**Kick-off: palletizing robot arm for rental**

A rental firm hires out end-of-line equipment to food and drink packers for weeks at a time. It wants a palletizing robot arm with a case gripper. Units are moved often, set up by different crews and run hard on two shifts. We plan 400 a year.

**Work**
- Rated load at the tool flange is 160 kg, gripper included. The firm also has heavier grippers of its own.
- Our gripper lifts rows of cases up to 40 kg, 600 x 300 mm in plan and 190 to 250 mm high.
- Infeeds end in fixed slats at 100 mm pitch with 40 mm gaps, open at the end. They stand up to 2.2 m above the floor and 2.8 m from the robot's centre.
- Pallets are 150 mm high, stand on the floor and are stacked to 2.0 m. The far row lies 2.3 m out.
- Infeeds and pallets may stand anywhere round the robot.
- 300 rows an hour, with 120 degrees between infeed and pallet.

**Site**
- Floor fixings within 1.25 m square. Total mass under 2.6 t, for the firm's forklifts.
- 0 to 40 °C, cardboard dust and splashes: IP54.
- The firm's control cabinets supply 200 V servo drives, 10 kW in all, and air at 6 bar.
- Tool face as on its present fleet: 160 mm across, 63 mm bore, ten M10 on a 125 mm circle, two 10 mm dowel holes.

**Safety and service**
- ISO 10218-1. No load may drop if power or air fails.
- A motor change, with the axis set to zero again, within two hours on site.

**Cost**
Works cost below 45,000 euros without the cabinet.

**Means**
We machine, turn, weld, cut sheet, paint and assemble. Foundries of all kinds, forges, moulders, gear cutters, spring makers and electronics houses supply us.

**Design reasoning**

**What the loads ask**

The payload weighs 160 × 9.81 = 1,570 N. The row and our gripper, about 70 kg, use 110 kg of the rating; the rest is for the firm's heavier tools.

The hard case is full load at full reach in a swing. I estimate the inertia there at 2,750 kg m², of which the payload alone gives 160 × 3.135² = 1,570. Swinging 120 degrees in 2.5 s needs 2,750 × 4 × 2.09 / 2.5² = 3.7 kN m.

**An arm that keeps its weight low**

A gantry would have to span more than 5.6 m to serve infeeds 2.8 m out on every side. That is no single forklift load, so I choose an arm.

A serial arm needs a drive at the elbow. A 28 kg motor and a 66 kg reducer there would add 94 × 9.81 × 1.1 = 1.0 kN m to the shoulder. I put both large arm drives on the shoulder line instead. One turns the lower arm. The other turns a 410 mm crank, which moves the forearm's tail through a rear link.

The tool only ever needs to hang level. A pitch motor at the wrist would hold 1,570 × 0.25 = 390 N m and ride at the arm's end. Two levelling rods and an elbow bracket do the job without a motor. Four axes remain: swing, lower arm, forearm and tool turn.

**Reaching the floor and a high infeed**

The lower arm is 1,100 mm, the forearm 1,650 mm, and the flange sits 250 mm ahead of the wrist. The drive loop must not fold flat, so lean less droop is limited to between -57.5 and +78 degrees. Best reach is then 3.135 m.

Standing on the floor, this arm would lift the fork only to 1.35 m at 2.8 m out. A 1,220 mm pedestal raises that to 2.57 m. With the lower arm level, the fork still reaches a 150 mm pallet with the flange 2.62 m out.

The pedestal is welded from laser-cut S235, with 10 mm walls and 25 mm top and foot. It needs no large pattern. A round and a diamond pin bring the base back to the same place whenever the arm has been off its pedestal.

**Holding the arm up**

With 160 kg on the flange I estimate 6.4 kN m of gravity on the lower arm's axis. Its drive is rated at 4.1 kN m, so it needs help.

A counterweight giving 3.9 kN m on a 0.5 m lever would weigh about 800 kg and break the mass limit. I use two spring balancers. Each pulls about 8.9 kN at full lean on a 0.22 m lever: 2 × 8.9 × 0.22 = 3.9 kN m. At full lean the drive keeps about 2.5 kN m, and little more elsewhere.

The forearm's counterweight is its own rear link, cast with a bulky lower end. The forearm drive then holds about 2.8 kN m.

**One motor type for three axes**

The cost aim settles this: swing, lower arm and forearm share one 6 kW motor, and the two shoulder axes share one reducer type. Torques are at 85 % efficiency.

| Axis | Ratio | Rated / peak | Motor at top speed |
|---|---|---|---|
| Swing, 140 deg/s | 127 | 3.1 / 7.7 kN m | 2,960 rpm |
| Lower arm, forearm, 136 deg/s | 171 | 4.1 / 10.3 kN m | 3,880 rpm |
| Tool turn, 305 deg/s | 80 | 0.56 / 1.4 kN m | 4,070 rpm |

The large motors may run at 4,000 rpm, the wrist motor at 4,500. Two 2.5 s swings in a 12 s cycle have a root mean square of 3.7 × √(5/12) = 2.4 kN m, under the swing drive's rating.

The reducers are bought cycloidal units whose own bearings carry the links. The lower arm's load acts 170 mm from its reducer's face. I estimate 39 kN and 6.6 kN m in a swing, so the reducer could see 39 × 0.17 + 6.6 = 13 kN m against 8.8 allowed. A 110 mm journal on the arm's foot therefore reaches into a spherical roller bearing in the crank's hub. That should leave about 5.9 kN m.

**A full circle with a real end**

A fixed stop would cost some of the 360 degrees. Here a dog under the turret pushes a sliding pin ahead of it, so the whole turn stays usable. Past the range the slider meets a tube of S355 steel that folds: 116 kN × 0.103 m = 11.9 kJ, against an estimated 8.2 kJ at full load, reach and speed. A drive that still pushes adds up to 7.7 kN m × 0.26 rad = 2.0 kJ over the 15 degrees of folding. That makes 10.2 kJ, and leaves the tube 17 % to spare. In S235 it would fold at 86 kN and take only 8.9 kJ. The force goes with the mean of yield and tensile strength, about 450 MPa against 335: 86 × 450 / 335 = 116 kN.

At the end of the folding the dog pushes 18 degrees askew, with 116 / cos 18° = 122 kN. On a 14.5 mm lever that bends the 32 mm pin with 550 MPa; its 42CrMo4, quenched and tempered, yields at 750. The tube's first fold takes more than the mean force, about 302 mm² × 450 MPa = 136 kN, or 610 MPa in the pin; the proving test has to confirm that peak. The dog bends with 190 MPa even if only half its root carries, and ductile iron yields at 250 or more.

**Castings, pivots and rods**

Base, turret, lower arm, crank, rear link, forearm root and elbow bracket are sand-cast ductile iron. At 400 a year patterns pay, and cores give closed box sections that would take many welds. The shapes carry mostly 1.5 degrees of draft, and 3 mm of machining stock.

The forearm's outer part and the wrist housing are A356 aluminium, because their weight acts furthest out. The forearm is split 440 mm from the elbow, so that its tail and elbow fork stay iron.

The five main pivots have paired taper roller bearings on 60 mm seats behind lip seals. The eight rod and balancer eyes have sealed spherical bearings. The rods are 42 x 4 mm tube. The longer one buckles at about 66 kN and carries about 9 kN.

**A gripper that holds without air**

Suction cups lose dusty lids, and lose everything when the air fails. A fork carries the row from below. Six 20 mm tines at 100 mm pitch enter the infeed's gaps, and a clamp presses on the case tops with 750 N.

With that and 440 N of cases, each tine bends with 30 N m, or 38 MPa. The valves stay as they are when power fails. The frame is 15 mm aluminium plate, milled, with no tooling.

**Cables and air**

The harness rises through the swing reducer in a 60 mm bore, from a free loop in the base that takes the half turn either way. A loop outside the base would have to follow the swing and could snag. Shoulder, elbow and wrist are crossed in conduit held at both ends. Cable and hose cross the tool axis as a flat spiral, good for ±360 degrees.

**Building and servicing it**

1. Join turret, swing reducer and base, and bolt them to the pedestal. Fit the swing stop and the swing motor.
2. Pin the upright levelling rod to the turret. Hoist in the lower arm with the crank on its journal, then push both shoulder reducers in from outside.
3. Add the shoulder motors, rear link, forearm, bracket, overhead rod and wrist.
4. Hang on the balancers, then the gripper.

Each motor comes out with its pinion, and the reducer stays in place. Two reamed 6 mm holes line up across each axis at zero. The encoder batteries come out on a hatch with the robot switched on.

**Check against the brief**

- **160 kg at the flange:** the drives' holding torques are within rating by estimate; to be tested.
- **Row of 40 kg, 600 x 300 mm:** met; the gripper is laid out for 45 kg.
- **Case height 190 to 250 mm:** met; the clamp takes 185 to 255. Open, it leaves 258 mm, so the tines have 8 mm to slip in under the tallest row.
- **Infeed slats:** met; 20 mm tines in 40 mm gaps.
- **Infeed 2.2 m high, 2.8 m out:** met; 2.57 m.
- **Floor pallet, far row 2.3 m out, stack 2.0 m:** met; the flange needs 2.3 + 0.23 = 2.53 m at most and has 2.62 m, and the fork lifts to 2.57 m.
- **All round:** met, ±180 degrees; the supply cables need one way out along the floor.
- **300 rows an hour:** to be tested. Two swings leave 7 s for lifting and gripping.
- **Fixings within 1.25 m:** met, 1.10 m.
- **Under 2.6 t:** 2.32 t by estimate; to be weighed.
- **Moved often, by different crews:** not shown. Three M20 threads in the turret take eye bolts, but the model has no fork pockets. The slinging and the arm's pose for it must be worked out.
- **Two shifts:** life still to be worked out for reducers, bearings, balancer springs and cables.
- **IP54 and 0 to 40 °C:** to be tested.
- **200 V, 10 kW:** voltage met; power open. The motors are rated at 3 × 6 + 1.7 = 19.7 kW together, so the cycle's power must be worked out and the controller must keep it within 10 kW; mean power to be measured.
- **6 bar air:** met; the gripper's forces are worked out at 6 bar.
- **Tool face:** met; 160 mm across, 63 mm bore, ten M10 on 125 mm, two 10 mm dowel holes.
- **ISO 10218-1:** not met until the monitoring of lower arm and forearm is in; then to be tested. The model lacks this monitoring. The crush tube needs a proving test.
- **No dropped load:** brakes on all four axes, and the fork holds the row; to be tested.
- **Motor change in two hours:** to be tested. The brake is in the motor, so the link must be slung first.
- **45,000 euros:** not costed. Shared motors and reducers, sand castings and plate work serve it.

Trade-offs, and what they need before release:
- The lower arm's and forearm's buffers hold drive torque and a slow run-on, not a full-speed runaway. The forearm has no buffer at its lower end when the lower arm leans far forward. Both axes need two-channel monitoring of position and speed that brakes them within their ranges and within the limit on lean less droop. It may cost encoders rated for it, and a safety module in the cabinet. Still to be worked out are the angles in which the brakes stop both axes from full speed and, with the firm, which encoders and module its cabinets can take.
- The swing bearings rely on the controller's ramps in a fast move. A power failure knows no ramps: the moment when the brakes alone stop the arm must be worked out, and kept within the 20.6 kN m that these bearings may hold.
- The carriage's underside is 30 mm below the tines' top, so a row can drop that far where the carriage stands over the pallet. This stays open until it is tried with the firm's cases; if they suffer, the carriage must get thinner.
- The foundry X-rays the first forearm castings at their heavy places, and machining waits for the pictures.

design.py (build123d, millimetres) builds the pieces and their assembly, and ends with product, the parts list, where each made piece names the folder of its shop programs. Its other words: bodies: what moves as one, the first standing still; joins: how the copies of a body hold; joints: a tree, each at 0 in the pose drawn; flexible: thin and springy; stops: copies that meet at the end of a range; loops: pins that close a linkage; couples: gears, screws, belts and cables; followers: pushed along until they touch; springs: their two ends; cables: drawn only; order: each copy with the way it comes from, and how far; show: about six seconds of the product at work; stands: false if it is held, hung or bolted down; mounted: what a wall, door or bench holds; pushed: stays until it is moved on; carries: the load of its use; yearly: how many are made in a year; spec: the ratings, loads, sizes and flows of such a product; drives: what moves each axis; tools: tool points with their payload; unit: two parts of one bought reducer or screw; tolerances: datums, sizes and fits that matter, by piece. Part 1 of 6:

FILE: design.py
"""Four-axis parallel-link case palletizer, 160 kg, on a pedestal, with a fork gripper."""

import math
from bisect import bisect
from functools import cache
from itertools import accumulate
from typing import NamedTuple

from build123d import *


# ---------------------------------------------------------------- axes and links
PEDESTAL_H = 1220
SHOULDER_OUT, SHOULDER_UP = 150, 840  # L and U axes, from the S axis and the base face
LOWER_ARM, FOREARM, WRIST_OUT, FLANGE_DROP = 1100, 1650, 250, 235
TAIL, TAIL_ANGLE = 410, 168  # forearm tail; the crank is as long
LUG, LUG_ANGLE = 290, 149  # lower levelling loop
HORN = (360, 390)  # upper levelling loop
ANCHOR_UP = 225  # balancer pins over the shoulder axis
ROD_Y, BALANCER_Y, CARRIER_Y = 145, 350, 170  # from the arm's middle plane
BASE_TURN, LEAN, DROOP = -52, 11.5, 8
S_RANGE, L_RANGE, U_RANGE, T_RANGE = (-180, 180), (-45, 90), (-15.5, 120), (-360, 360)
FOLD_RANGE = (-57.5, 78)  # lean less droop: the controller's combined limit, which keeps the drive loop from folding flat

# ---------------------------------------------------------------- shop sizes
DRAFT, STOCK, LEAD_IN, EDGE, SLIP = 1.5, 3, 1, 0.6, 0.04
DOWEL_GRIP, RING_GRIP, BALL_GRIP = 0.02, 0.04, 0.015  # by which the seats of pressed dowels, taper cups (P7) and ball bearings (N7) are small
DOWEL_SLIP, DOWEL_POSITION = 0.03, 0.03  # by which a dowel's hole in the piece that comes off is large; the zone for a dowel hole's axis
DOWEL_FLOAT = 0.4  # by which the dowel's hole in a reducer's carrier is large, so that the pilot alone centres
TOOLING_D = 7  # holes by which large pieces are screwed down for milling
CORD, GROOVE_W, GROOVE_DEPTH = 2, 3, 1.55  # O-rings of the grease rooms: squeezed 22 %, in grooves filled to 68 %
MOTOR_RING, PILOT_RING, HUB_RING, CASE_RING, SKIRT_RING, COVER_RING = 120, 180, 235, 325, 390, 660  # their bores
MASTER_D = 6  # at zero, two reamed holes across each axis line up for the mastering gauge
PITCH = {3: 0.5, 4: 0.7, 5: 0.8, 6: 1, 8: 1.25, 10: 1.5, 12: 1.75, 16: 2, 20: 2.5, 24: 3, 60: 2}
CLEAR = {3: 3.4, 4: 4.5, 5: 5.5, 6: 6.6, 8: 9, 10: 11, 12: 13.5, 16: 17.5, 20: 22}
HEAD_D = {3: 5.5, 4: 7, 5: 8.5, 6: 10, 8: 13, 10: 16, 12: 18, 16: 24, 20: 30}  # ISO 4762
SOCKET = {3: 2.5, 4: 3, 5: 4, 6: 5, 8: 6, 10: 8, 12: 10, 16: 14, 20: 17}
BUTTON = {5: (9.5, 2.75, 3), 6: (10.5, 3.3, 4), 8: (14, 4.4, 5), 10: (17.5, 5.5, 6)}  # ISO 7380: head, height, socket
UP, DOWN, AHEAD, BEHIND, LEFT, RIGHT = (0, 0, 1), (0, 0, -1), (1, 0, 0), (-1, 0, 0), (0, 1, 0), (0, -1, 0)

# ---------------------------------------------------------------- pedestal and base
PED_TOP, PED_FOOT, PED_PLATE, PED_WALL, PED_HALF, PED_SLOPE = 730, 1100, 25, 10, 355, 5
PED_TOP_HOLE, PED_FOOT_HOLE, ANCHOR_SPAN, ANCHOR_D = 300, 700, 500, 26
FOOT_SEAT = 1  # depth of the seats for the base's feet, which are milled level after welding
OUTLET, OUTLET_AT = (95, 115, 55), (-25, 80)
BASE_SIDE, BASE_CORNER, BASE_FLANGE, FOOT_H = 720, 88, 38, 5
BASE_BOLTS, BASE_DOWELS, BASE_MARK = (640, 540), (220, 300), (320, -320)
LOCATOR, LOCATOR_SHANK, LOCATOR_TAPER, LOCATOR_LAND = (20, 25), (12, 18), (9, 15), 5  # DIN 6321: a round and a diamond pin in the pedestal locate the base
LOCATOR_POSITION = 0.05  # the zone for the axes of their holes
DRUM_R, DRUM_H, DRUM_WALL = 340, 352, 15
DECK_UNDER, DECK, DECK_PAD_D, BASE_RIBS = 204, 230, 330, 6
BOX_W, BOX_H, BOX_Y, BOX_WINDOW = 300, 338, -390, (240, 260)
PANEL, PANEL_T, PANEL_Z = (286, 310), 3, 175
GASKET_T, PANEL_STAND, PANEL_SPACER = 6, 4, 10  # spacers hold the foam at two thirds of its thickness
POWER_X, SIGNAL_X, USER_X, PLUG_Z, POWER_D, PLUG_D = -68, 6, 60, -24, 68, 36
AIR_INLET, BULKHEAD_D, PLUG_L, BULKHEAD_L = (102, -45), 20, 80, 40
EARTH_BAR, EARTH_AT, EARTH_PITCH = (80, 15, 3), (20, -115), 30  # behind the panel, with a stud for each wire
BASE_EARTH, ROOF_EARTH, EARTH_PAD, LUG_T, LUG_BARREL = (65, -235), (120, -70), (26, 4), 1, (7.5, 20)  # the pads are milled and left bare
BOARD, BOARD_HOLES, BOARD_Z, BOARD_T, STANDOFF_H = (110, 56), (100, 46), 80, 1.6, 10
BOARD_PLUG, CELL_X, CELL_ROWS, CELL_PEGS = (-30, 20), -8, (10, -10), ((2.75, 6), (49.2, -6))  # holders for two AA lithium cells, and their pegs
HATCH, HATCH_WINDOW, HATCH_HOLES, CLINCH_D = (150, 96), (118, 62), (132, 78), 8.7  # the board comes out on this hatch, with the robot switched on
TAG_SCREWS = (17, -22)  # a pair on the hatch, for the tag with the cells' date
COVER_R, COVER_Z, COVER_BOLT_R, COVER_SCREWS = 349, 12, 341, 12  # floor of the base
STOP_TURN, STOP_FLAT, STOP_R, STOP_Z, STOP_BLOCK = 120, 320, 360, 248, (80, 90)  # stop of the S axis, on a flat of the drum; its depth and height
STOP_BORE, STOP_AXIS, STOP_SLIDER_L, STOP_PIN, STOP_PIN_SEAT, STOP_TRAVEL = 50, 62, 92, (32, 62), 40, 50  # the pin gives way, so that S has its whole turn
STOP_SCREW_Y, STOP_SCREW_Z, STOP_WALL, STOP_PAD, SENSOR_L = (28, 80), 20, 20, (42, 210, 44), 70  # the drum's wall and pad behind the flat
CRUSH_TUBE, CRUSH, STOP_CAP, STOP_CAP_HOLES = (35, 3, 150), 103, (80, 56, 20), (60, 36)  # outside, wall and length: a tube folds by CRUSH at 116 kN
STOP_SPRING, STOP_SPIGOT = (27, 2.2, 17, 256), (21, 8)  # outside, wire, coils and free length: two of them centre the slider with 1.8 N/mm
DOG_R, DOG_W, DOG_H = (344, 395), 40, 18  # cast under the table
GLAND_TURN, GLAND_R, GLAND_Z = STOP_TURN - 12, DRUM_R - 1.5, 110
GREASE_WELL, GREASE_OUTLET_Z, WELL_DRAINS = (0, 62), 140, (70, 160)  # the swing reducer's old grease leaves under it; water leaves the drum at these angles
TUBE_D, TUBE_BORE, TUBE_SEAT, TUBE_TOP = 70, 60, 66, 440  # harness tube
CLAMP_D, CLAMP_H, CLAMP_EARS, CLAMP_T, BELL_R = 88, 53, 57, 6, 18  # harness clamp over the tube, and bell mouth under it
SADDLE, SADDLE_HOLES, SADDLE_SEAT, SADDLE_AT = (121, 30, 93), 94, 88, (-30, -235)  # DIN 3015-1, size 7: it holds the harness behind the plugs
INSERT_D, INSERT_L, LOOP_TWIST = 61.5, 30, 77  # each clamp squeezes a rubber insert down to 60, which closes its holes on the leads
LAY = {"S power": (20, 17, 0), "U power": (20, 3, -17), "L power": (20, 3, 17), "T power": (10, -1, 0), "S encoder": (7, -20, -11), "U encoder": (7, -12, -20), "L encoder": (7, -12, 20),
       "T encoder": (7, -9, 7), "user": (9.5, -19, 11), "air": (9.5, -22, 0), "lamp": (4, -12, -1), "earth": (6.5, -10, -9)}  # diameter and place of each lead in the harness
HANGER_R, HANGER, HANGER_T = 487, (31, 100, 78), 5  # cable hook at the pedestal's corner: its screw from the axis; its reach, drop and width

# ---------------------------------------------------------------- turret
TABLE_R, TABLE_Z, TABLE_LIP, TUB_WALL, RIM_Z, FRONT_Z, TOWER_Z = 396, 360, 8, 15, 510, 620, 770
TABLE_FLAT, TOWER_PAD, REST_CUT = 393, (-10, 625), 3  # pads on the lip and the towers, on which it lies while the cheeks are bored
TOWER_Y, TOWER_BACK, CHEEK_R, CHEEK_Y, SCOOP_R = 195, -195, 200, 190, 195
SKIRT_R, ROOF_UNDER, ROOF_Z, SHELF_Z = 228, 392, 420, 432
MODULE, PINION_TEETH, GEAR_TEETH, GEAR_Z, GEAR_W, BACKLASH = 2.5, 30, 107, 352, 30, 0.15
GEAR_BEARING, TUBE_SEAL = (80, 100, 10), (TUBE_D, 90, 10)  # 6816 and DIN 3760
GEAR_PILOT, GEAR_BORE, GEAR_BOLT_R = 88, 73, 53
BUFFER_AT, BUFFER_Z, ARM_BUFFER, ROOF_PORTS = (355, 69), 656, (80, 25), [(110, 60), (-100, -130)]  # the arm meets its buffer half a degree past its range
REAR_BUFFER_AT, REAR_BUFFER = (150, 100, -135), (60, 12)  # the arm's buffer meets a post on the left cheek when it leans back, the crank's one on the right when the forearm rises
POST_W, POST_Y, OVERTRAVEL = 60, 108, 0.5  # the posts' width and inner end, and the angle past the range at which they are met
LIFT_AT = (-135, 275)  # M20 for eye bolts: these two in the towers and one beside the buffer carry the robot
MASTER_R, MASTER_TURN, MASTER_Y, MASTER_LUG = 326, 225, 155, (182, 34)  # mastering holes: of S; of L and U, in a lug on each cheek

# ---------------------------------------------------------------- pivots
TAPER, TAPER_CUP, PIVOT_SEAL, SEAT_DEPTH = (60, 95, 23), 17.5, (70, 95, 10), 34  # ISO 355 32012, DIN 3760
PIVOT_CORE, PIVOT_LAND, EYE_HALF, ELBOW_HALF, FORK_GAP, FORK_HALF, ELBOW_FORK = 76, 82, 50, 65, 3, 100, 115
PIN_FLANGE, PIN_FLANGE_T, PIN_BOLT_R, PIN_END = 110, 10, 45, 70
CONE_CORNER = 1.5  # of a 32012's bore, and the fillet of the elbow shaft's shoulder behind it
SHIM = (45, 55, 1)  # DIN 988
BRACKET_Y, BRACKET_HUB, BRACKET_PLATE = 175, 80, (8, 36)
LOCKNUT = (60, 80, 11)  # DIN 981 KM12
SPHERICAL = (40, 80, 28)  # ISO 15 22208, sealed
EYE_D, EYE_W, EYE_SHOULDER, EYE_SHANK, EYE_SHANK_D, EYE_SOCKET = 116, 44, 70, 75, 58, 10
CAP_D, CAP_T, CAP_BOLT_R, SPACER_D, SPACER_L, PIN_SEAT, PIN_HEAD, PIN_BOSS = 110, 6, 48, 52, 16, 25, 6, 53
THRUST, THRUST_PLAY = (42, 66, 1.5), 0.1  # ISO 6525 thrust washer between a pin's head and its cap
ROD_D, ROD_WALL = 42, 4

# ---------------------------------------------------------------- links: rows of x, y0, y1, z0, z1, fullness
HUB_R, HUB_CORE, FOOT_Y = 129, 158, 55
TROUGH_D, TROUGH_FLOOR = ROD_D + 6, 117  # cast across the arm's hub: the upright rod lies in it at full lean
ANVIL_D, ANVIL_OUT = 78, 157  # the flat boss with which the arm meets its front buffer
JOURNAL, JOURNAL_Z, JOURNAL_FLOAT = (80, 140, 40), 110, 6  # ISO 15 22216, sealed, whose outer ring slides in the crank's hub
JOURNAL_D, JOURNAL_FLANGE, JOURNAL_PILOT, JOURNAL_BOLT_R, JOURNAL_BOLTS = 110, (180, 22), (100, 10), 75, 10
CIRCLIP, CIRCLIP_LAND = (76.5, 91, 2.5), 5.5  # DIN 471 80 x 2.5: groove, outside and thickness
HUB_OUTLET, HUB_OUTLET_Y = 100, 130  # old grease leaves a shoulder reducer through its carrier and the hub, at this angle
ARM_ROWS = [(0, 62, 160, -105, 105, 5, 0), (130, 56, 153, -135, 85, 5, 0), (200, 26, 120, -150, 47, 5, 0), (280, -55, 111, -156, 38, 5, 0),
            (370, -112, 111, -158, 35, 5, 0), (620, -112, 111, -155, 30, 5, 0), (890, -106, 106, -130, 30, 5, 0), (965, -96, 96, -106, 32, 5, 0),
            (1025, -62, 62, -72, 42, 4, 0), (1100, -57, 57, -55, 55, 4, 0)]
ARM_ROOM = [(50, 88, 146, -52, 52, 4, 0), (130, 74, 136, -100, 58, 4, 0), (200, 45, 104, -134, 31, 5, 0), (280, -34, 96, -141, 23, 5, 0),
            (370, -97, 97, -144, 21, 5, 0), (620, -98, 97, -141, 16, 5, 0), (890, -92, 92, -116, 16, 5, 0), (960, -80, 80, -91, 18, 5, 0),
            (1015, -46, 46, -58, 23, 4, 0)]
PORT_D, GROMMET_BORE, ARM_PRINT = 56, 30, (846, 30, 45, 90)  # holes for a grommet or a plug: x, y, z on the skin, and the angle at which they look out
CONDUIT_D, CONDUIT_PORT, AIR_D = 32, 50, 9.5  # corrugated conduit across each pivot; 3/8 inch air hose
FITTING_D, FITTING_R, FITTING_FOOT, FITTING_NOSE, FITTING_EARS, FITTING_T = 46, 45, 11, 17, 37, 6  # flanged conduit elbows
HOLDER, HOLDER_AXIS, HOLDER_SEAT = (24, 44, 48), 26, 5  # conduit holders
FOOT_PORT, ARM_PORT, ROOT_PORT, BEAM_PORT = (260, 45, -60, 90), (773, -36, 104), (-110, 136, 110), (1160, 100, 60)  # seats of the elbows
ARM_PORT_TURN, ROOT_PORT_TURN, BEAM_PORT_TURN = -30, 5, -25
HUB_HOLDER, ROOF_HOLDER, WRIST_HOLDER = (135, -78), (-105, 127), (130, 228, 10)  # angle and z on the hub; x and y; x, y and heading
LAMP_AT, LAMP_D = (-148, 187, 105), 30
CRANK_ROWS = [(0, -112, 112, -22, 22, 5), (110, -85, 110, -22, 22, 5), (200, -30, 96, -22, 22, 5), (300, -32, 74, -22, 22, 5), (TAIL, -55, 55, -22, 22, 5)]
CRANK_CORE, CRANK_BUFFER_AT, CRANK_BUFFER_TURN, CRANK_BUFFER = 150, (300, -47), -111, (60, 20)  # the arm meets this buffer squarely, half a degree past the combined limit
LINK_BUFFER_AT, LINK_BUFFER = (142, -68, 20), (80, 50)  # radius, angle and z on the crank's hub: the rear link meets this one half a degree past the open limit
CRANK_LUG, CRANK_LUG_H = [(70, 48), (188, 72)], 168  # back and height of the lug that carries the crank's rear buffer
LINK_ROWS = [(-72, -50, 292, -96, 96, 6), (130, -22, 298, -96, 96, 6), (300, 32, 305, -96, 96, 6), (430, 28, 296, -94, 94, 6), (490, 45, 288, -86, 86, 5),
             (550, 105, 278, -62, 62, 4), (690, 128, 250, -55, 55, 3.5), (810, 112, 208, -50, 50, 3.5), (900, 72, 165, -47, 47, 3.5),
             (1010, 15, 128, -45, 45, 3.5), (LOWER_ARM, -45, 48, -43, 43, 3.5)]
LINK_ROOM = [(-25, 50, 250, -50, 50, 5), (130, 25, 255, -52, 52, 5), (300, 74, 262, -52, 52, 5), (420, 72, 254, -51, 51, 5), (490, 92, 250, -47, 47, 4),
             (560, 132, 252, -40, 40, 3.5), (690, 143, 235, -40, 40, 3.5), (810, 128, 192, -36, 36, 3), (900, 89, 148, -33, 33, 3), (1030, 22, 94, -29, 29, 3)]
LINK_SLOT = [(-120, 60), (-30, 88), (150, 85), (270, 10), (270, -120), (-120, -120)]
ROOT_END, BEAM_FLANGE = 440, 25
ROOT_ROWS = [(-472, -21, 240, -97, 97, 6), (-320, -17, 240, -97, 97, 6), (-260, 8, 236, -99, 99, 6), (-200, 34, 230, -102, 102, 6),
             (-100, 48, 228, -105, 105, 6), (150, 55, 236, -105, 105, 6), (ROOT_END + STOCK, 60, 240, -105, 105, 6)]
ROOT_ROOM = [(-278, 37, 222, -85, 85, 5), (-200, 48, 218, -90, 90, 5), (-100, 60, 216, -93, 93, 6), (150, 67, 224, -93, 93, 6), (ROOT_END - 30, 72, 228, -93, 93, 6)]
TAIL_SLOT = [(-520, 290), (-330, 290), (-300, 150), (-300, 35), (-235, -20), (-235, -90), (-520, -90)]
BEAM_ROWS = [(ROOT_END + 10, 78, 234, -70, 70, 6), (800, 57, 201, -64, 64, 6), (1200, 33, 161, -57, 57, 6), (1480, 12, 124, -52, 52, 6),
             (1570, -10, 104, -48, 48, 5), (FOREARM, -48, 56, -45, 45, 4)]
BEAM_ROOM = [(ROOT_END - 50, 92, 226, -58, 58, 5), (800, 67, 191, -54, 54, 5), (1200, 43, 151, -47, 47, 5), (1480, 22, 114, -42, 42, 5), (1578, 2, 88, -36, 36, 4)]
BEAM_AXIS, BEAM_STEP, BEAM_BOLT_Z, BEAM_BOLT_Y = 150, 74, 86, (-54, -18, 18, 54)
WRIST_WALL, WRIST_RING, WRIST_RING_H = 72, 122, 85
NEAR_WALL = [(-50, -46), (110, -132), (322, -132), (322, -70), (250, 10), (250, 250), (125, 250), (-50, 46)]
FAR_WALL = [(-50, -46), (110, -132), (322, -132), (322, 100), (398, 378), (330, 418), (150, 235), (-50, 46)]
SHELF, SHELF_AT, SHELF_T = (110, 70, 75), (275, 170), 3
LEAD_CLAMP_AT = (5, 48)  # on the shelf's upright: it keeps the wrist motor's leads outside the forearm's path

# ---------------------------------------------------------------- balancers
CAN_D, CAN_WALL, CAN_TOP, CAN_END, CAN_SCREWS = 194, 5, 130, 778, 8
HEAD_ROWS = [(0, -60, 60, -19, 19, 4), (58, -69, 69, -22, 22, 3.5), (88, -82, 82, -56, 56, 2.5), (116, -94, 94, -88, 88, 2), (CAN_TOP, -97, 97, -97, 97, 2)]
END_SPIGOT, END_FLANGE, BUSH_D, BUSH_L = 25, 12, 52, 40
PISTON_D, PISTON_T, PISTON_HOME, BAR_THREAD, BAR_NOSE = 183, 20, 152, 24, 54
BAND_D, BAND_Z, WIPER_T = 181, (7, 16.7), 7  # groove of the piston's guide band; the drawbar's wiper
PISTON_PORTS, PISTON_PORT_D, PISTON_PORT_R, BREATHER_R = 6, 20, 39, 42  # air passes through the piston; the breather takes the 0.34 l that the bar displaces
GUIDE_T, SEAT_STEP, SEAT_H = 12, 6, 15
SPRINGS = {"outer": (176, 15, 5.5, 0), "inner": (138, 12, 6.5, SEAT_STEP)}  # outside, wire, coils, height of the seat
SPRING_GRADE = "54SiCr6, 1600 MPa"  # EN 10089, shot-peened
SPRING_SET = 108  # free length less fitted length: each balancer pulls 4.0 kN with the arm upright and 8.9 kN at full lean

# ---------------------------------------------------------------- tool flange (160, ten M10 on 125) and gripper
FLANGE_D, FLANGE_T, FLANGE_BORE, FLANGE_PCD = 160, 25, 63, 125
PLATE, PLATE_T = (540, 700), 15
BACK_X, BACK_H, TAIL_X, TAIL_W, TAIL_Z = 65, 420, -385, 620, (-425, -70)
SIDE_Y, SIDE_Z, SIDE_POST, SIDE_HEAD = 300, (-399, -330), 80, 130  # side plates: outer face, lower arm, widths of the post and its head
RAIL, RAIL_HOLES, RAIL_PITCH, RAIL_SEAT = 15, 8, 60, 9.7  # ISO 12090 profile rail, size 15, under each side plate
BLOCK, BLOCK_GAP, BLOCK_HOLES, BLOCK_SPAN = (61.4, 34, 28), 4.3, (26, 26), 88  # HGH15CA, two on a rail
CYLINDER, CYLINDER_Z, CYLINDER_CAP, SLIDER_L = 54, -385, 25, 120
CARRIAGE, CARRIAGE_TOP = (150, 630, 40), SIDE_Z[0] - BLOCK[2]
TINE_D, TINE_L, TINE_SEAT, TINES, TINE_PITCH = 20, 360, 60, 6, 100
CLAMP_X, CLAMP_BODY, CLAMP_HOLES, CLAMP_STROKE, CLAMP_NOSE = 190, (54, 120, 119), (30, 104), 75, 22  # top clamp for cases of 185 to 255
PAD, PAD_T = (120, 560), 8
VALVE_BOX, VALVE_AT = (190, 170, 190), (-200, -175)
SPIRAL_R, SPIRAL_TURNS, SPIRAL_EXIT = 221, 5, 300  # cable and hose across T: 3.9 turns just inside the rim at one end of T, 5.9 on the drum at the other
RIM_R, RIM, RIM_ARC, RIM_SCREWS, LID_R, LID_T, LINER_T = 261, (12, 20), 160, (-72, -25, 25, 72), 148, 3, 1  # the spiral's case, in halves, on a sliding liner
REEL_R, REEL_T, REEL_Z, REEL_DRAFT = 116, 3, (3, 99.5), 1  # the spiral's drum
REEL_GAP, REEL_SLOT = 2, (137, 5, 52)  # between its brim and the lid; outer radius, start and end of the slot in the brim
REEL_TWIN, REEL_PAD = (-135, 52, 210), 48  # angle, height and heading of the clamp on the drum, and the size of its pad
TWIN, TWIN_HOLES, WRIST_TWIN, PLATE_TWIN = (30, 36, 27), 20, (-92, 126, 225), (-95, -312, 195)  # DIN 3015-3 clamps at the spiral's ends
STROKE = BACK_X - TAIL_X - 2 * CYLINDER_CAP - SLIDER_L


class Reducer(NamedTuple):
    """A two-stage cycloidal reducer with its own main bearings; z runs from the output face."""
    case_d: float
    case_z: tuple
    flange_d: float
    flange_z: tuple
    case_r: float  # bolt circle of the case
    case_bolts: int
    case_m: int
    ring_d: float
    carrier_d: float
    height: float
    bearing_w: float
    bore: float
    pilot: tuple
    crank_r: float
    planet: tuple
    bolt_r: float  # bolt circle of the carrier
    bolt_turns: tuple
    bolt_m: int
    ratio: float
    kg: float


class Motor(NamedTuple):
    """An AC servo motor with brake and absolute encoder; z runs back from the flange."""
    side: float
    spigot: float
    bolt_r: float
    bolt_m: int
    flange_t: float
    shaft: tuple
    key: tuple
    seal: tuple  # DIN 3760, in the nose
    body_l: float
    length: float
    kg: float


SWING = Reducer(380, (8, 100), 440, (45, 75), 206, 16, 12, 356, 320, 95, 18, 100, (160, 6), 110, (98, 16), 134, (-15, 0, 15), 16, 35.6, 80)  # RV-320C class
SHOULDER = Reducer(320, (10, 125), 372, (85, 110), 174, 18, 12, 300, 264, 115, 22, 62, (165, 6), 88, (120, 16), 105, (-14, 0, 14), 16, 171, 66)  # RV-450E class
WRIST = Reducer(170, (8, 78), 222, (40, 60), 103, 8, 8, 154, 132, 70, 13, 38, (FLANGE_BORE, 5), 42, (49, 10), 46, (-15, 15), 12, 80, 13)  # RV-80E class
BIG = Motor(180, 114.3, 100, 12, 18, (35, 79), (10, 3, 60), (45, 62, 7), 235, 280, 28)  # 6 kW: 28 N m at 2000 rpm, 4000 rpm at most
SMALL = Motor(130, 110, 72.5, 8, 12, (22, 55), (6, 2.5, 36), (32, 47, 7), 155, 200, 9.5)  # 1.7 kW: 8.3 N m at 2000 rpm, 4500 rpm at most
ECCENTRIC, MOTOR_NOSE, FRONT_BEARING = 1.5, 4, 5
ADAPTER_RIM, ADAPTER_ROOM, ADAPTER_H, ADAPTER_PAD = 22, 26, 55, 250
WRIST_ADAPTER, WRIST_ADAPTER_RIM, WRIST_ADAPTER_ROOM, WRIST_ADAPTER_H = 190, 15, 24, 47


# ================================================================ places
def polar(r, angle):
    return Vector(r * math.cos(math.radians(angle)), r * math.sin(math.radians(angle)))


def side(point, angle=0, y=0, near=1):
    """A frame on a pivot in the arm's plane: X at that angle over the level, Z toward the right-hand side (near = 1) or the left."""
    way = polar(1, angle)
    return Plane((point.X, y, point.Y), x_dir=(way.X, 0, way.Y), z_dir=(0, -near, 0)).location


def ring(r, count, z=0, first=0, centre=(0, 0)):
    return [Vector(*centre, z) + polar(r, first + 360 * k / count) for k in range(count)]


def moved(place, points):
    return [(place * Pos(p)).position for p in points]


ARM_ANGLE, FORE_ANGLE = 90 - LEAN, -DROOP
CRANK_ANGLE = FORE_ANGLE + TAIL_ANGLE
AT_SHOULDER = Vector(SHOULDER_OUT, PEDESTAL_H + SHOULDER_UP)
AT_ELBOW = AT_SHOULDER + polar(LOWER_ARM, ARM_ANGLE)
AT_WRIST = AT_ELBOW + polar(FOREARM, FORE_ANGLE)
AT_CRANK, AT_TAIL = (p + polar(TAIL, CRANK_ANGLE) for p in (AT_SHOULDER, AT_ELBOW))
AT_LUG, AT_HEEL = (p + polar(LUG, LUG_ANGLE) for p in (AT_SHOULDER, AT_ELBOW))
AT_TIP, AT_HORN = (p + Vector(HORN) for p in (AT_ELBOW, AT_WRIST))
AT_ANCHOR = AT_SHOULDER + Vector(0, ANCHOR_UP)
CAN_SPAN = (AT_ANCHOR - AT_ELBOW).length
CAN_ANGLE = math.degrees(math.atan2((AT_ANCHOR - AT_ELBOW).Y, (AT_ANCHOR - AT_ELBOW).X))
CAN_BORE = CAN_D - 2 * CAN_WALL
BAR_L = LOWER_ARM - ANCHOR_UP - (EYE_SHANK - EYE_SOCKET) - (PISTON_HOME + PISTON_T)  # eye's socket to the piston
PISTON_AT = CAN_SPAN - (EYE_SHANK - EYE_SOCKET) - BAR_L
SPRING_L = (CAN_END - END_SPIGOT - PISTON_AT - GUIDE_T) / 2
MESH = MODULE * (PINION_TEETH + GEAR_TEETH) / 2
EYE_STAND = SPHERICAL[2] / 2 + SPACER_L  # from an eye's middle to the face that carries its pin
SEAT_Y, SKIRT_Z = CARRIER_Y + SHOULDER.flange_z[0], DECK + SWING.flange_z[1]
CONE_BACK = SEAT_DEPTH - TAPER[2]  # a cone's back face lies this far inside its eye
WRIST_FACE = FLANGE_T - FLANGE_DROP  # the wrist reducer's output face, under the wrist pivot
WRIST_SEAT = WRIST_FACE + WRIST.flange_z[1] + WRIST_ADAPTER_RIM
FORK_LUG = FORK_HALF - EYE_HALF - FORK_GAP
TAIL_PIN = polar(TAIL, TAIL_ANGLE)
TINE_Z = CARRIAGE_TOP - CARRIAGE[2] / 2
POST_TURN = 90 - L_RANGE[0] + OVERTRAVEL
POST_AT = Vector(SHOULDER_OUT, SHOULDER_UP) + Vector(REAR_BUFFER_AT[0], REAR_BUFFER_AT[1] + REAR_BUFFER[1] + POST_W / 2).rotate(Axis.Z, POST_TURN)


# ================================================================ features
def turned(outline):
    """A half section of (radius, z) revolved about Z."""
    with BuildPart() as part:
        with BuildSketch(Plane.XZ):
            Polygon(*outline, align=None)
        revolve(axis=Axis.Z)
    return part.part


def disc(d, z0, z1, bore=0):
    return turned([(bore / 2, z0), (d / 2, z0), (d / 2, z1), (bore / 2, z1)])


def sleeve(d, z0, z1, bore=0, lead=LEAD_IN):
    """A disc or tube with lead-in chamfers on its outer edges."""
    return turned([(bore / 2, z0), (d / 2 - lead, z0), (d / 2, z0 + lead), (d / 2, z1 - lead), (d / 2 - lead, z1), (bore / 2, z1)])


def block(x0, x1, y0, y1, z0, z1):
    return Solid.make_box(abs(x1 - x0), abs(y1 - y0), abs(z1 - z0), Plane((min(x0, x1), min(y0, y1), min(z0, z1))))


def rounded_polygon(points, radius):
    clockwise = sum(a[0] * b[1] - a[1] * b[0] for a, b in zip(points, points[1:] + points[:1])) < 0
    with BuildSketch() as outline:
        Polygon(*points[::-1 if clockwise else 1], align=None)
        fillet(outline.vertices(), radius)
    return outline.sketch.face()


def hull(*circles):
    """The outline that a string takes round circles (x, y, radius), given anticlockwise."""
    normals = []
    for a, b in zip(circles, circles[1:] + circles[:1]):
        gap = Vector(b[:2]) - Vector(a[:2])
        normals.append(math.degrees(math.atan2(gap.Y, gap.X) - math.acos((a[2] - b[2]) / gap.length)))
    edges = []
    for k, (a, b) in enumerate(zip(circles, circles[1:] + circles[:1])):
        sweep = (normals[k] - normals[k - 1]) % 360
        edges.append(Edge.make_three_point_arc(*(Vector(a[:2]) + polar(a[2], normals[k - 1] + sweep * t) for t in (0, 0.5, 1))))
        edges.append(Edge.make_line(*(Vector(c[:2]) + polar(c[2], normals[k]) for c in (a, b))))
    return Face(Wire(edges))


def slab(outline, z0, z1, parting=None, edge=0):
    """An outline raised from z0 to z1, with draft from the parting (if there is one) and rounded edges."""
    with BuildPart() as part:
        if parting is None:
            extrude(Pos(0, 0, z0) * outline, z1 - z0, dir=UP)
        for z in (z0, z1) if parting is not None else ():
            if z != parting:
                extrude(Pos(0, 0, parting) * outline, z - parting, taper=DRAFT)
        if edge:
            fillet([e for z in (z0, z1) if z != parting for e in part.edges().filter_by_position(Axis.Z, z - 0.01, z + 0.01)], edge)
    return part.part


def boss(d, z0, z1, parting=0, edge=4):
    """A round cast boss along Z, d across at the parting."""
    flank = [(d / 2 - abs(z - parting) * math.tan(math.radians(DRAFT)), z) for z in (z0, *[parting] * (z0 < parting < z1), z1)]
    with BuildPart() as part:
        with BuildSketch(Plane.XZ) as half:
            Polygon((0, z0), *flank, (0, z1), align=None)
            fillet([v for v in half.vertices() if v.X > 0 and min(abs(v.Y - z0), abs(v.Y - z1)) < 0.01 < abs(v.Y - parting)], edge)
        revolve(axis=Axis.Z)
    return part.part


class Cut(NamedTuple):
    """Round machining at some spots of a face that looks toward out."""
    kind: str  # face: clears what stands over the spot; bore: a seat with a lead-in; drill; sink: flat-bottomed; ream; tap; groove: for an O-ring
    spots: list
    out: tuple
    d: float
    depth: float
    cored: float = 0  # the hole that is there before
    fine: float = 0  # pitch, if it is not the coarse one

    @property
    def pitch(self):
        return self.fine or PITCH[self.d]

    def seats(self, lift=0):
        return [Plane(p + Vector(self.out) * lift, z_dir=self.out).location for p in map(Vector, self.spots)]

    def shape(self):
        r, deep = self.d / 2, -self.depth
        if self.kind == "face":
            return disc(self.d, 0, self.depth)
        if self.kind == "bore":
            return turned([(0, 0), (r + LEAD_IN, 0), (r, -LEAD_IN), (r, deep), (0, deep)])
        if self.kind == "tap":
            core, run_out = r - self.pitch / 2, deep - 3 * self.pitch
            return turned([(0, 1), (r, 1), (r, deep), (core, deep), (core, run_out), (0, run_out)])
        if self.kind == "groove":
            return disc(self.d + GROOVE_W, deep, 1, self.d - GROOVE_W)
        return disc(self.d, deep, 1)


def groove(spot, out, bore):
    return Cut("groove", [spot], out, bore + CORD, GROOVE_DEPTH)


def port(x, y, z, angle):
    """A frame on a link's skin: Z looks out, X lies along the link's pivots."""
    return Plane((x, y, z), x_dir=UP, z_dir=polar(1, angle)).location


def fitting_screws(place, depth=12):
    """The two threads for a conduit elbow that stands on that frame."""
    return Cut("tap", moved(place, ring(FITTING_EARS, 2, first=90)), tuple(Plane(place).z_dir), 6, depth)


def fitting_flange(grow=0):
    middle, ear = (0, 0, CONDUIT_PORT / 2 + 8 + grow), 10 + grow
    return hull(middle, (0, FITTING_EARS, ear), middle, (0, -FITTING_EARS, ear))


def machine(cuts):
    """Takes the cuts out of the part that is being built."""
    for cut in cuts.values():
        tool = cut.shape()
        add([seat * tool for seat in cut.seats()], mode=Mode.SUBTRACT)


def section(x, y0, y1, z0, z1, n, mid, slope):
    """The outline across X at x: y0 to y1 wide at height mid, z0 to z1 high, n full; both halves lean in from mid by the draft."""
    y, half, edges = (y0 + y1) / 2, (y1 - y0) / 2, []
    for high in (z1 - mid, z0 - mid):
        lean = min(slope * abs(high), 0.6 * half)
        turns = [k * math.pi / 400 for k in range(401)]
        rise = [abs(math.sin(t)) ** (2 / n) if 0 < k < 400 else 0 for k, t in enumerate(turns)]
        fine = [Vector(x, y + (half - lean * r) * math.copysign(abs(math.cos(t)) ** (2 / n), math.cos(t)), mid + high * r) for t, r in zip(turns, rise)]
        run = [0, *accumulate((b - a).length for a, b in zip(fine, fine[1:]))]
        spots = [(bisect(run, s := run[-1] * k / 12) - 1, s) for k in range(1, 12)]
        points = [fine[0], *(fine[i] + (fine[i + 1] - fine[i]) * ((s - run[i]) / (run[i + 1] - run[i])) for i, s in spots), fine[-1]]
        ways = [Vector(0, -lean, way * high).normalized() * (run[-1] / 12) for way in (1, -1)]
        edges.append(Edge.make_spline(points, ways, parameters=list(range(13)), scale=False))
    return Wire(edges)


def closing(row, depth, how):
    """Rows that close an end over depth, as a dome or as a barrel about Z."""
    x, y0, y1, z0, z1, n, mid = row
    y, rows = (y0 + y1) / 2, []
    for f in (0.12, 0.2, 0.3, 0.4, 0.5, 0.6, 0.7, 0.8, 0.87, 0.93, 0.97, 0.99, 1):
        fz = f if how == "dome" else 1 - (1 - f) ** 4 * 1.3
        rows.append((x + depth * (1 - math.sqrt(1 - f * f)), y + (y0 - y) * f, y + (y1 - y) * f, mid + (z0 - mid) * fz, mid + (z1 - mid) * fz, n, mid))
    return rows


def even(rows):
    """Rows at even steps, on curves that pass through the given ones and never overshoot them."""
    steps = [math.hypot(b[0] - a[0], max(abs(v - u) for u, v in zip(a[1:5], b[1:5]))) for a, b in zip(rows, rows[1:])]
    rates = [[(v - u) / h for u, v in zip(a, b)] for a, b, h in zip(rows, rows[1:], steps)]
    slopes = [rates[0], *([2 * p * q / (p + q) if p * q > 0 else 0 for p, q in zip(a, b)] for a, b in zip(rates, rates[1:])), rates[-1]]
    out, count = [], min(max(round(sum(steps) / 30), 14), 40)
    for i in range(count):
        s, k = i * sum(steps) / (count - 1), 0
        while k < len(steps) - 1 and s > steps[k]:
            s, k = s - steps[k], k + 1
        t, h = s / steps[k], steps[k]
        out.append([(1 + 2 * t) * (1 - t) ** 2 * a + t * (1 - t) ** 2 * h * p + t * t * (3 - 2 * t) * b + t * t * (t - 1) * h * q for a, b, p, q in zip(rows[k], rows[k + 1], slopes[k], slopes[k + 1])])
    return out


def body(rows, start=None, at=Plane.XY):
    """A smooth, drafted solid along X through rows (x, y0, y1, z0, z1, n, mid); start = (depth, how) closes its first end."""
    rows = [(*r[:6], r[6] if len(r) > 6 else 0) for r in rows]
    rows = even(closing(rows[0], *start) + rows[1:] if start else rows)
    near = [(rows[max(k - 1, 0)], rows[min(k + 1, len(rows) - 1)]) for k in range(len(rows))]
    steep = [min(math.hypot(1, max(abs(b[1] - a[1]), abs(b[2] - a[2])) / (b[0] - a[0])), 4) for a, b in near]
    return Solid.make_loft([at * section(*r, math.tan(math.radians(DRAFT)) * s) for r, s in zip(rows, steep)])


def gear_outline(teeth):
    """Involute spur teeth of 20 degrees, the first on +X."""
    pitch, pressure = MODULE * teeth / 2, math.radians(20)
    base, root, tip = pitch * math.cos(pressure), pitch - 1.25 * MODULE, pitch + MODULE
    involute = lambda r: math.tan(a := math.acos(base / r)) - a
    half = lambda r: math.degrees((math.pi * MODULE / 2 - BACKLASH) / (2 * pitch) + involute(pitch) - involute(max(r, base)))
    low = max(base, root + 0.3 * MODULE)
    radii, edges = [low + (tip - low) * k / 4 for k in range(5)], []
    for k in range(teeth):
        at, after, foot = 360 * k / teeth, 360 * (k + 1) / teeth, half(low) + math.degrees(0.2 * MODULE / root)
        edges += [Edge.make_line(polar(root, at - foot), polar(low, at - half(low))),
                  Edge.make_spline([polar(r, at - half(r)) for r in radii]),
                  Edge.make_three_point_arc(*(polar(tip, at + s * half(tip)) for s in (-1, 0, 1))),
                  Edge.make_spline([polar(r, at + half(r)) for r in radii[::-1]]),
                  Edge.make_line(polar(low, at + half(low)), polar(root, at + foot)),
                  Edge.make_line(polar(root, at + foot), polar(root, after - foot))]
    return Face(Wire(edges))


def carrier_bolts(unit, z=0):
    return [p for turn in unit.bolt_turns for p in ring(unit.bolt_r, 3, z, 60 + turn)]


def case_bolts(unit, z=0):
    return ring(unit.case_r, unit.case_bolts, z, 180 / unit.case_bolts)


def motor_bolts(motor, z=0, centre=(0, 0)):
    return ring(motor.bolt_r, 4, z, 45, centre)


def carrier_dowel(unit, z=0):  # pressed into the piece that the carrier is bolted to, it lines up the carrier's screw holes
    return [Vector(0, 0, z) + polar(unit.bolt_r, 140)]


def pivot_eye(x, half, middle=0, first=1):
    """Seats for two taper roller bearings and their seals, one from each face. The land between is bored with the first seat, and the second is set from it."""
    cuts = {}
    for name, s in (("near", 1), ("far", -1)):
        spot = [(x, 0, middle + s * half)]
        cuts[f"{name} eye face"] = Cut("face", spot, (0, 0, s), 2 * EYE_HALF + 44, STOCK + 1, PIVOT_CORE)
        cuts[f"{name} bearing seat"] = Cut("bore", spot, (0, 0, s), TAPER[1] - RING_GRIP, SEAT_DEPTH, PIVOT_CORE)
    return {**cuts, "land": Cut("bore", [(x, 0, middle + first * (half - SEAT_DEPTH))], (0, 0, first), PIVOT_LAND, 2 * (half - SEAT_DEPTH) + 1, PIVOT_CORE)}


def pivot_fork(x, y, half, out=DOWN):
    """A fork bored in line for a flanged pin, whose flange lies on the side out."""
    z, cored = half * out[2], PIVOT_SEAL[0] - 2 * STOCK
    return {"pin face": Cut("face", [(x, y, z)], out, PIN_FLANGE + 26, STOCK + 3, cored),
            "pin lug": Cut("bore", [(x, y, z)], out, PIVOT_SEAL[0], FORK_LUG + 2, cored),
            "far lug": Cut("bore", [(x, y, -z)], (0, 0, -out[2]), PIVOT_SEAL[0], FORK_LUG + 2, cored),
            "pin screws": Cut("tap", ring(PIN_BOLT_R, 4, z, 45, (x, y)), out, 8, 18)}


def pin_seat(name, spot, out, from_behind=False):
    """A seat for the pin of a rod eye or balancer eye. Where no driver reaches the eye, the screw comes from behind."""
    seat, behind = Vector(spot) - Vector(out) * PIN_SEAT, Vector(spot) - Vector(out) * PIN_BOSS
    cuts = {f"{name} face": Cut("face", [spot], out, 80, STOCK + 1), f"{name} seat": Cut("bore", [spot], out, SPHERICAL[0], PIN_SEAT)}
    if from_behind:
        return {**cuts, f"{name} hole": Cut("drill", [seat], out, CLEAR[16], PIN_BOSS - PIN_SEAT + 9), f"{name} screw seat": Cut("face", [behind], tuple(-Vector(out)), 28, 5)}
    return {**cuts, f"{name} thread": Cut("tap", [seat], out, 16, 34)}


def earth_point(spot, out):
    return {"earth seat": Cut("face", [spot], out, EARTH_PAD[0] + 14, STOCK + 1), "earth screw": Cut("tap", [spot], out, 6, 13)}


def eye_bore():
    """The seat of a spherical roller bearing, with its shoulder and the cap's screws."""
    top = [(0, 0, EYE_W / 2)]
    return {"cap face": Cut("face", top, UP, EYE_D, STOCK + 6, EYE_SHOULDER),
            "bearing seat": Cut("bore", top, UP, SPHERICAL[1], (EYE_W + SPHERICAL[2]) / 2, EYE_SHOULDER),
            "cap screws": Cut("tap", ring(CAP_BOLT_R, 4, EYE_W / 2, 45), UP, 6, 14)}


def hub_face(z, out, r, angle, core=HUB_CORE):
    """The face of a hub, of radius r, that takes a shoulder reducer's carrier; its link stands at that angle when its axis is at zero."""
    centre, s = [(0, 0, z)], out[2]
    outlet, mark = polar(1, s * HUB_OUTLET), polar(1, MASTER_TURN - angle)
    mouth = outlet * r + Vector(0, 0, s * HUB_OUTLET_Y)
    return {"hub face": Cut("face", centre, out, 2 * HUB_R + 12, STOCK + 1, core),
            "pilot": Cut("bore", centre, out, SHOULDER.pilot[0], SHOULDER.pilot[1] + 2, core),
            "inner groove": groove(*centre, out, PILOT_RING), "outer groove": groove(*centre, out, HUB_RING),
            "carrier screws": Cut("tap", carrier_bolts(SHOULDER, z), out, 16, 32),
            "carrier dowel": Cut("ream", [Vector(p.X, p.Y * s, z) for p in carrier_dowel(SHOULDER)], out, 12 - DOWEL_GRIP, 18),
            "grease passage": Cut("drill", [outlet * SHOULDER.bolt_r + Vector(0, 0, z)], out, 8, CARRIER_Y - HUB_OUTLET_Y + 5),
            "grease outlet": Cut("tap", [mouth], tuple(outlet), 10, 12, fine=1), "cross passage": Cut("drill", [mouth], tuple(outlet), 7, r - SHOULDER.bolt_r),
            "mastering hole": Cut("ream", [mark * r + Vector(0, 0, s * MASTER_Y)], tuple(mark), MASTER_D, 11)}


# ================================================================ pedestal
WALL_RISE = (PEDESTAL_H + FOOT_SEAT - 2 * PED_PLATE - PED_WALL * math.sin(math.radians(PED_SLOPE))) / math.cos(math.radians(PED_SLOPE))
WALL_INSIDE = PED_HALF - PED_WALL + WALL_RISE * math.sin(math.radians(PED_SLOPE))  # half width inside, at the foot
WALL_BUTT = PED_WALL * math.sin(math.radians(PED_SLOPE)) ** 2  # each wall butts on the inside of the next
WALL_OUTLINE = [(WALL_BUTT - WALL_INSIDE, 0), (WALL_INSIDE + PED_WALL - 3, 0), (PED_HALF - 3, WALL_RISE), (WALL_BUTT + PED_WALL - PED_HALF, WALL_RISE)]
OUTLET_CUTS = {"outlet screws": Cut("tap", [(OUTLET_AT[0] + s * 33, OUTLET_AT[1] + OUTLET[1] / 2 + t * 44, PED_WALL) for s, t in ((1, 1), (-1, -1))], UP, 5, PED_WALL + 2)}

def base_bolts(z):
    a, b = (v / 2 for v in BASE_BOLTS)
    return [(s * x, t * y, z) for s in (1, -1) for t in (1, -1) for x, y in ((a, b), (b, a))]


def base_dowels(z):
    return [(s * BASE_DOWELS[0], BASE_DOWELS[1], z) for s in (1, -1)]


ANCHORS = [(x * ANCHOR_SPAN, y * ANCHOR_SPAN) for x in (-1, 0, 1) for y in (-1, 0, 1) if x or y]
FEET = [(s * (BASE_SIDE / 2 - BASE_CORNER), t * (BASE_SIDE / 2 - BASE_CORNER), 0) for s in (1, -1) for t in (1, -1)]
SEAT_Z = PED_PLATE - FOOT_SEAT
TOP_CUTS = {"foot seats": Cut("face", [(x, y, SEAT_Z) for x, y, _ in FEET], UP, 2 * BASE_CORNER + 2, FOOT_SEAT + 0.5),
            "base screws": Cut("tap", base_bolts(SEAT_Z), UP, 20, PED_PLATE + 6),  # they take eye bolts while the pedestal is set up
            "dowels": Cut("ream", base_dowels(SEAT_Z), UP, LOCATOR_SHANK[0] - DOWEL_GRIP, PED_PLATE + 2),
            "hook screw": Cut("tap", ring(HANGER_R, 1, PED_PLATE, -45), UP, 8, 16), "tooling": Cut("drill", ring(300, 4, PED_PLATE), UP, TOOLING_D, PED_PLATE + 3)}
FOOT_CUTS = {"tooling": Cut("drill", ring(400, 4, PED_PLATE), UP, TOOLING_D, PED_PLATE + 3)}  # inside the walls


def make_pedestal_foot():
    with BuildPart() as part:
        with BuildSketch():
            RectangleRounded(PED_FOOT, PED_FOOT, 40)
            Circle(PED_FOOT_HOLE / 2, mode=Mode.SUBTRACT)
            with Locations(*ANCHORS):
                Circle(ANCHOR_D / 2, mode=Mode.SUBTRACT)
        extrude(amount=PED_PLATE)
        machine(FOOT_CUTS)
    return part.part


def make_pedestal_wall():
    with BuildPart() as part:
        with BuildSketch():
            Polygon(*WALL_OUTLINE, align=None)
        extrude(amount=PED_WALL)
    return part.part


def make_pedestal_rear_wall():
    with BuildPart() as part:
        add(make_pedestal_wall())
        machine(OUTLET_CUTS)
    return part.part


def make_pedestal_top():
    with BuildPart() as part:
        with BuildSketch():
            RectangleRounded(PED_TOP, PED_TOP, 15)
            Circle(PED_TOP_HOLE / 2, mode=Mode.SUBTRACT)
        extrude(amount=PED_PLATE)
        machine(TOP_CUTS)
    return part.part


# ================================================================ base
PANEL_SCREWS = [(s * (PANEL[0] / 2 - 11), t * (PANEL[1] / 2 - 11)) for s in (1, -1) for t in (1, 0, -1)]
DECK_FLOOR = DECK - SWING.pilot[1] - 1
STOP_AT = Rot(0, 0, STOP_TURN) * Pos(STOP_FLAT, 0, STOP_Z)  # X looks out
STOP_SCREWS = [(0, s * y, STOP_SCREW_Z) for y in STOP_SCREW_Y for s in (1, -1)]
COVER_SPOTS = ring(COVER_BOLT_R, COVER_SCREWS, first=180 / COVER_SCREWS)
BASE_CUTS = {
    "feet": Cut("face", FEET, DOWN, 2 * BASE_CORNER + 4, STOCK + 1),
    "cover seat": Cut("face", [(0, 0, COVER_Z)], DOWN, 2 * COVER_R + 4, STOCK + 1, 2 * (DRUM_R - DRUM_WALL - 2)),
    "cover groove": groove((0, 0, COVER_Z), DOWN, COVER_RING),
    "cover screws": Cut("tap", moved(Pos(0, 0, COVER_Z), COVER_SPOTS), DOWN, 6, 15),
    "deck": Cut("face", [(0, 0, DECK)], UP, DECK_PAD_D + 6, STOCK + 1, TUBE_SEAT - 2 * STOCK),
    "pilot": Cut("bore", [(0, 0, DECK)], UP, SWING.pilot[0], DECK - DECK_FLOOR, TUBE_SEAT - 2 * STOCK),
    "tube seat": Cut("bore", [(0, 0, DECK_FLOOR)], UP, TUBE_SEAT, DECK_FLOOR - DECK_UNDER + 2, TUBE_SEAT - 2 * STOCK),
    "deck groove": groove((0, 0, DECK), UP, PILOT_RING),
    "washer seats": Cut("face", base_bolts(BASE_FLANGE - 2), UP, 42, 4),
    "bolt holes": Cut("drill", base_bolts(BASE_FLANGE - 2), UP, CLEAR[20], BASE_FLANGE + 4),
    "dowels": Cut("ream", base_dowels(BASE_FLANGE), UP, LOCATOR[0], BASE_FLANGE + 4),
    "locating hole": Cut("ream", [(*BASE_MARK, BASE_FLANGE)], UP, 12, BASE_FLANGE + 4),
    "carrier screw seats": Cut("face", carrier_bolts(SWING, DECK_UNDER + 2), DOWN, 28, 4),
    "carrier holes": Cut("drill", carrier_bolts(SWING, DECK_UNDER + 2), DOWN, CLEAR[16], DECK - DECK_UNDER + 3),
    "carrier dowel": Cut("ream", carrier_dowel(SWING, DECK), UP, 12 - DOWEL_GRIP, 16),
    "stop screws": Cut("tap", moved(STOP_AT, STOP_SCREWS), tuple(polar(1, STOP_TURN)), 20, STOP_PAD[0] + 6),
    "gland": Cut("tap", [polar(GLAND_R, GLAND_TURN) + Vector(0, 0, GLAND_Z)], tuple(polar(1, GLAND_TURN)), 12, 24, fine=1.5),
    **earth_point((*BASE_EARTH, DECK_UNDER - EARTH_PAD[1]), DOWN),
    "clamp screws": Cut("tap", ring(CLAMP_EARS, 2, DECK_UNDER), DOWN, 6, 12),
    "saddle screws": Cut("tap", ring(SADDLE_HOLES / 2, 2, DECK_UNDER, centre=SADDLE_AT), DOWN, 6, 14),
    "grease well": Cut("sink", [(*GREASE_WELL, DECK_FLOOR)], UP, 30, 4),
    "grease port": Cut("tap", [(*GREASE_WELL, DECK_UNDER)], DOWN, 10, DECK_FLOOR - DECK_UNDER - 1),
    "grease outlet": Cut("tap", [(0, DRUM_R - 2, GREASE_OUTLET_Z)], LEFT, 16, 24, fine=1.5),
    **{f"drain {k}": Cut("drill", [polar(DRUM_R, a) + Vector(0, 0, DECK - 0.5)], tuple(polar(1, a)), 8, 34) for k, a in enumerate(WELL_DRAINS, 1)},
    "mastering hole": Cut("ream", [(0, -MASTER_R, DRUM_H)], UP, MASTER_D, 12),
    "tooling": Cut("drill", [(s * x, y, BASE_FLANGE) for s in (1, -1) for x, y in ((150, 338), (338, 150), (338, -150))], UP, TOOLING_D, BASE_FLANGE + 3),
    "panel screws": Cut("tap", [(x, BOX_Y, PANEL_Z + z) for x, z in PANEL_SCREWS], RIGHT, 6, 14),
}


@cache
def base_outside():
    inner, taper = DRUM_R - DRUM_WALL, (DRUM_H - FOOT_H) * math.tan(math.radians(1))
    with BuildPart() as part:
        with BuildSketch(Plane.XZ) as half:
            Polygon((0, FOOT_H), (DRUM_R, FOOT_H), (DRUM_R - taper, DRUM_H), (inner - taper, DRUM_H), (inner - taper - 4, DECK - 5),
                    (DECK_PAD_D / 2 + 2, DECK - 5), (DECK_PAD_D / 2, DECK + STOCK), (0, DECK + STOCK), align=None)
            fillet([v for v in half.vertices() if v.X > DECK_PAD_D / 2 + 10 and v.Y > FOOT_H + 1], 5)
        revolve(axis=Axis.Z)
        add(slab(rounded_polygon([(s * BASE_SIDE / 2, t * BASE_SIDE / 2) for s, t in ((1, 1), (-1, 1), (-1, -1), (1, -1))], BASE_CORNER), FOOT_H, BASE_FLANGE, FOOT_H, 5))
        add([Pos(p) * boss(2 * BASE_CORNER - 4, -STOCK, FOOT_H, FOOT_H, 1) for p in FEET])
        box = slab(rounded_polygon([(-BOX_W / 2 - 6, BOX_Y - 40), (BOX_W / 2 + 6, BOX_Y - 40), (BOX_W / 2 + 6, -250), (-BOX_W / 2 - 6, -250)], 12), FOOT_H, BOX_H, FOOT_H, 3)
        add((box & block(-BOX_W, BOX_W, BOX_Y, 0, 0, DRUM_H)) - disc(2 * inner + 2, 0, DRUM_H))
        for thick, wide, top in ((STOP_WALL, 2 * DRUM_R, DRUM_H), (*STOP_PAD[:2], STOP_Z + STOP_PAD[2])):  # behind the stop
            backing = rounded_polygon([(STOP_FLAT - thick, -wide / 2), (DRUM_R, -wide / 2), (DRUM_R, wide / 2), (STOP_FLAT - thick, wide / 2)], 8)
            add(Rot(0, 0, STOP_TURN) * slab(backing, DECK - 10, top, DECK - 10, 4) & disc(2 * (inner - taper) + DRUM_WALL, 0, DRUM_H + 1))
        high = DRUM_H - STOP_Z + 1
        add(STOP_AT * slab(rounded_polygon([(STOCK - 1, -DRUM_R), (60, -DRUM_R), (60, DRUM_R), (STOCK - 1, DRUM_R)], 8), STOCK, high, high), mode=Mode.SUBTRACT)
    return part.part


@cache
def base_room():
    """The core under the deck, round its ribs, and out through the connector box."""
    inner = DRUM_R - DRUM_WALL - 2
    with BuildPart() as part:
        add([boss(2 * inner, -40, DECK_UNDER, FOOT_H, 10), boss(2 * COVER_R + 8, -40, COVER_Z - STOCK, FOOT_H, 2)])
        with PolarLocations(0, BASE_RIBS):
            add(slab(rounded_polygon([(DECK_PAD_D / 2, -8), (DRUM_R + 20, -8), (DRUM_R + 20, 8), (DECK_PAD_D / 2, 8)], 6), DECK_UNDER - 55, DECK), mode=Mode.SUBTRACT)
        add(Pos(BASE_EARTH) * boss(EARTH_PAD[0], DECK_UNDER - EARTH_PAD[1] - STOCK, DECK, DECK, 2), mode=Mode.SUBTRACT)
        with BuildSketch(Plane.XZ.offset(-BOX_Y + 20)) as window:
            with Locations((0, PANEL_Z)):
                RectangleRounded(*BOX_WINDOW, 14)
        add(extrude(window.sketch, -120, mode=Mode.PRIVATE) - disc(2 * DRUM_R + 4, 0, DRUM_H))
        with BuildSketch(Plane.XZ.offset(-BOX_Y + 10)) as passage:
            with Locations((0, PANEL_Z - 43)):
                RectangleRounded(BOX_WINDOW[0] - 8, 120, 14)
        extrude(passage.sketch, -130)
        add(boss(TUBE_SEAT - 2 * STOCK, DECK_UNDER - 10, DECK + 30, DECK_UNDER - 10, 2))
    return part.part


def make_base():
    with BuildPart() as part:
        add(base_outside())
        add([base_room(), STOP_AT * block(0, DRUM_R, -DRUM_R, DRUM_R, 0, DRUM_H)], mode=Mode.SUBTRACT)
        machine(BASE_CUTS)
    return part.part


def make_base_cover():
    with BuildPart() as part:
        with BuildSketch():
            Circle(COVER_R)
            with Locations(*COVER_SPOTS):
                Circle(CLEAR[6] / 2, mode=Mode.SUBTRACT)
        extrude(amount=PANEL_T)
    return part.part


# At either end of S the turret's dog pushes the stop's pin 36 ahead of it, and the springs bring the slider back. 1.6 degrees further on the slider leaves the sensor,
# and at 2.2 it meets a crush tube, which takes 11.9 kJ in the next 15 degrees; full load at full reach and top speed carry 8.2 kJ, and a drive that still pushes adds 2.0 kJ. A folded tube is renewed with its cap and spring.
STOP_X, STOP_SLIDER_D, STOP_SPRING_L = STOP_R - STOP_FLAT, STOP_BORE - 0.3, STOP_TRAVEL + CRUSH_TUBE[2]
STOP_L = STOP_SLIDER_L + 2 * STOP_SPRING_L
STOP_SLOT = (2 * (STOP_TRAVEL + CRUSH) + STOP_PIN[0], STOP_PIN[0] + 0.5, 12)
STOP_ENDS = [Plane((STOP_X, s * STOP_L / 2, STOP_AXIS), x_dir=AHEAD, z_dir=(0, s, 0)).location for s in (1, -1)]
STOP_CAP_SCREWS = [(s * STOP_CAP_HOLES[0] / 2, t * STOP_CAP_HOLES[1] / 2) for s in (1, -1) for t in (1, -1)]
STOP_CUTS = {"screw holes": Cut("drill", moved(Pos(STOP_BLOCK[0], 0), STOP_SCREWS), AHEAD, CLEAR[20], STOP_BLOCK[0] + 8),
             "bore": Cut("drill", [STOP_ENDS[0].position], LEFT, STOP_BORE, STOP_L + 18),
             "sensor": Cut("tap", [(STOP_X, 0, 0)], DOWN, 12, STOP_AXIS - STOP_BORE / 2 + 4, fine=1),
             **{f"cap screws {k}": Cut("tap", moved(end, STOP_CAP_SCREWS), out, 10, 23) for k, (end, out) in enumerate(zip(STOP_ENDS, (LEFT, RIGHT)), 1)}}
STOP_SLIDER_CUTS = {"pin seat": Cut("sink", [(STOP_BORE / 2, 0, 0)], AHEAD, STOP_PIN[0], STOP_PIN_SEAT)}
STOP_CAP_CUTS = {"screw holes": Cut("drill", [(x, y, STOP_CAP[2]) for x, y in STOP_CAP_SCREWS], UP, CLEAR[10], STOP_CAP[2] + 5)}


def make_stop_block():
    with BuildPart() as part:
        Box(STOP_BLOCK[0], STOP_L, STOP_BLOCK[1], align=(Align.MIN, Align.CENTER, Align.MIN))
        with BuildSketch(Plane.XY.offset(STOP_BLOCK[1])):
            with Locations((STOP_X, 0)):
                SlotOverall(*STOP_SLOT[:2], 90)
        extrude(amount=-STOP_SLOT[2], mode=Mode.SUBTRACT)
        machine(STOP_CUTS)
    return part.part


def stop_slider_blank():
    half, (spigot, high) = STOP_SLIDER_L / 2, STOP_SPIGOT
    return shaft([(spigot, -half - high, half + high), (STOP_SLIDER_D, -half, half)])


def make_stop_slider():
    with BuildPart() as part:
        add(stop_slider_blank())
        machine(STOP_SLIDER_CUTS)
    return part.part


def make_stop_pin():
    return shaft([(STOP_PIN[0] + 0.05, 0, STOP_PIN[1])])


def make_crush_tube():
    outside, wall, length = CRUSH_TUBE
    with BuildPart() as part:
        with BuildSketch():
            Circle(outside / 2)
            Circle(outside / 2 - wall, mode=Mode.SUBTRACT)
        extrude(amount=length)
    return part.part
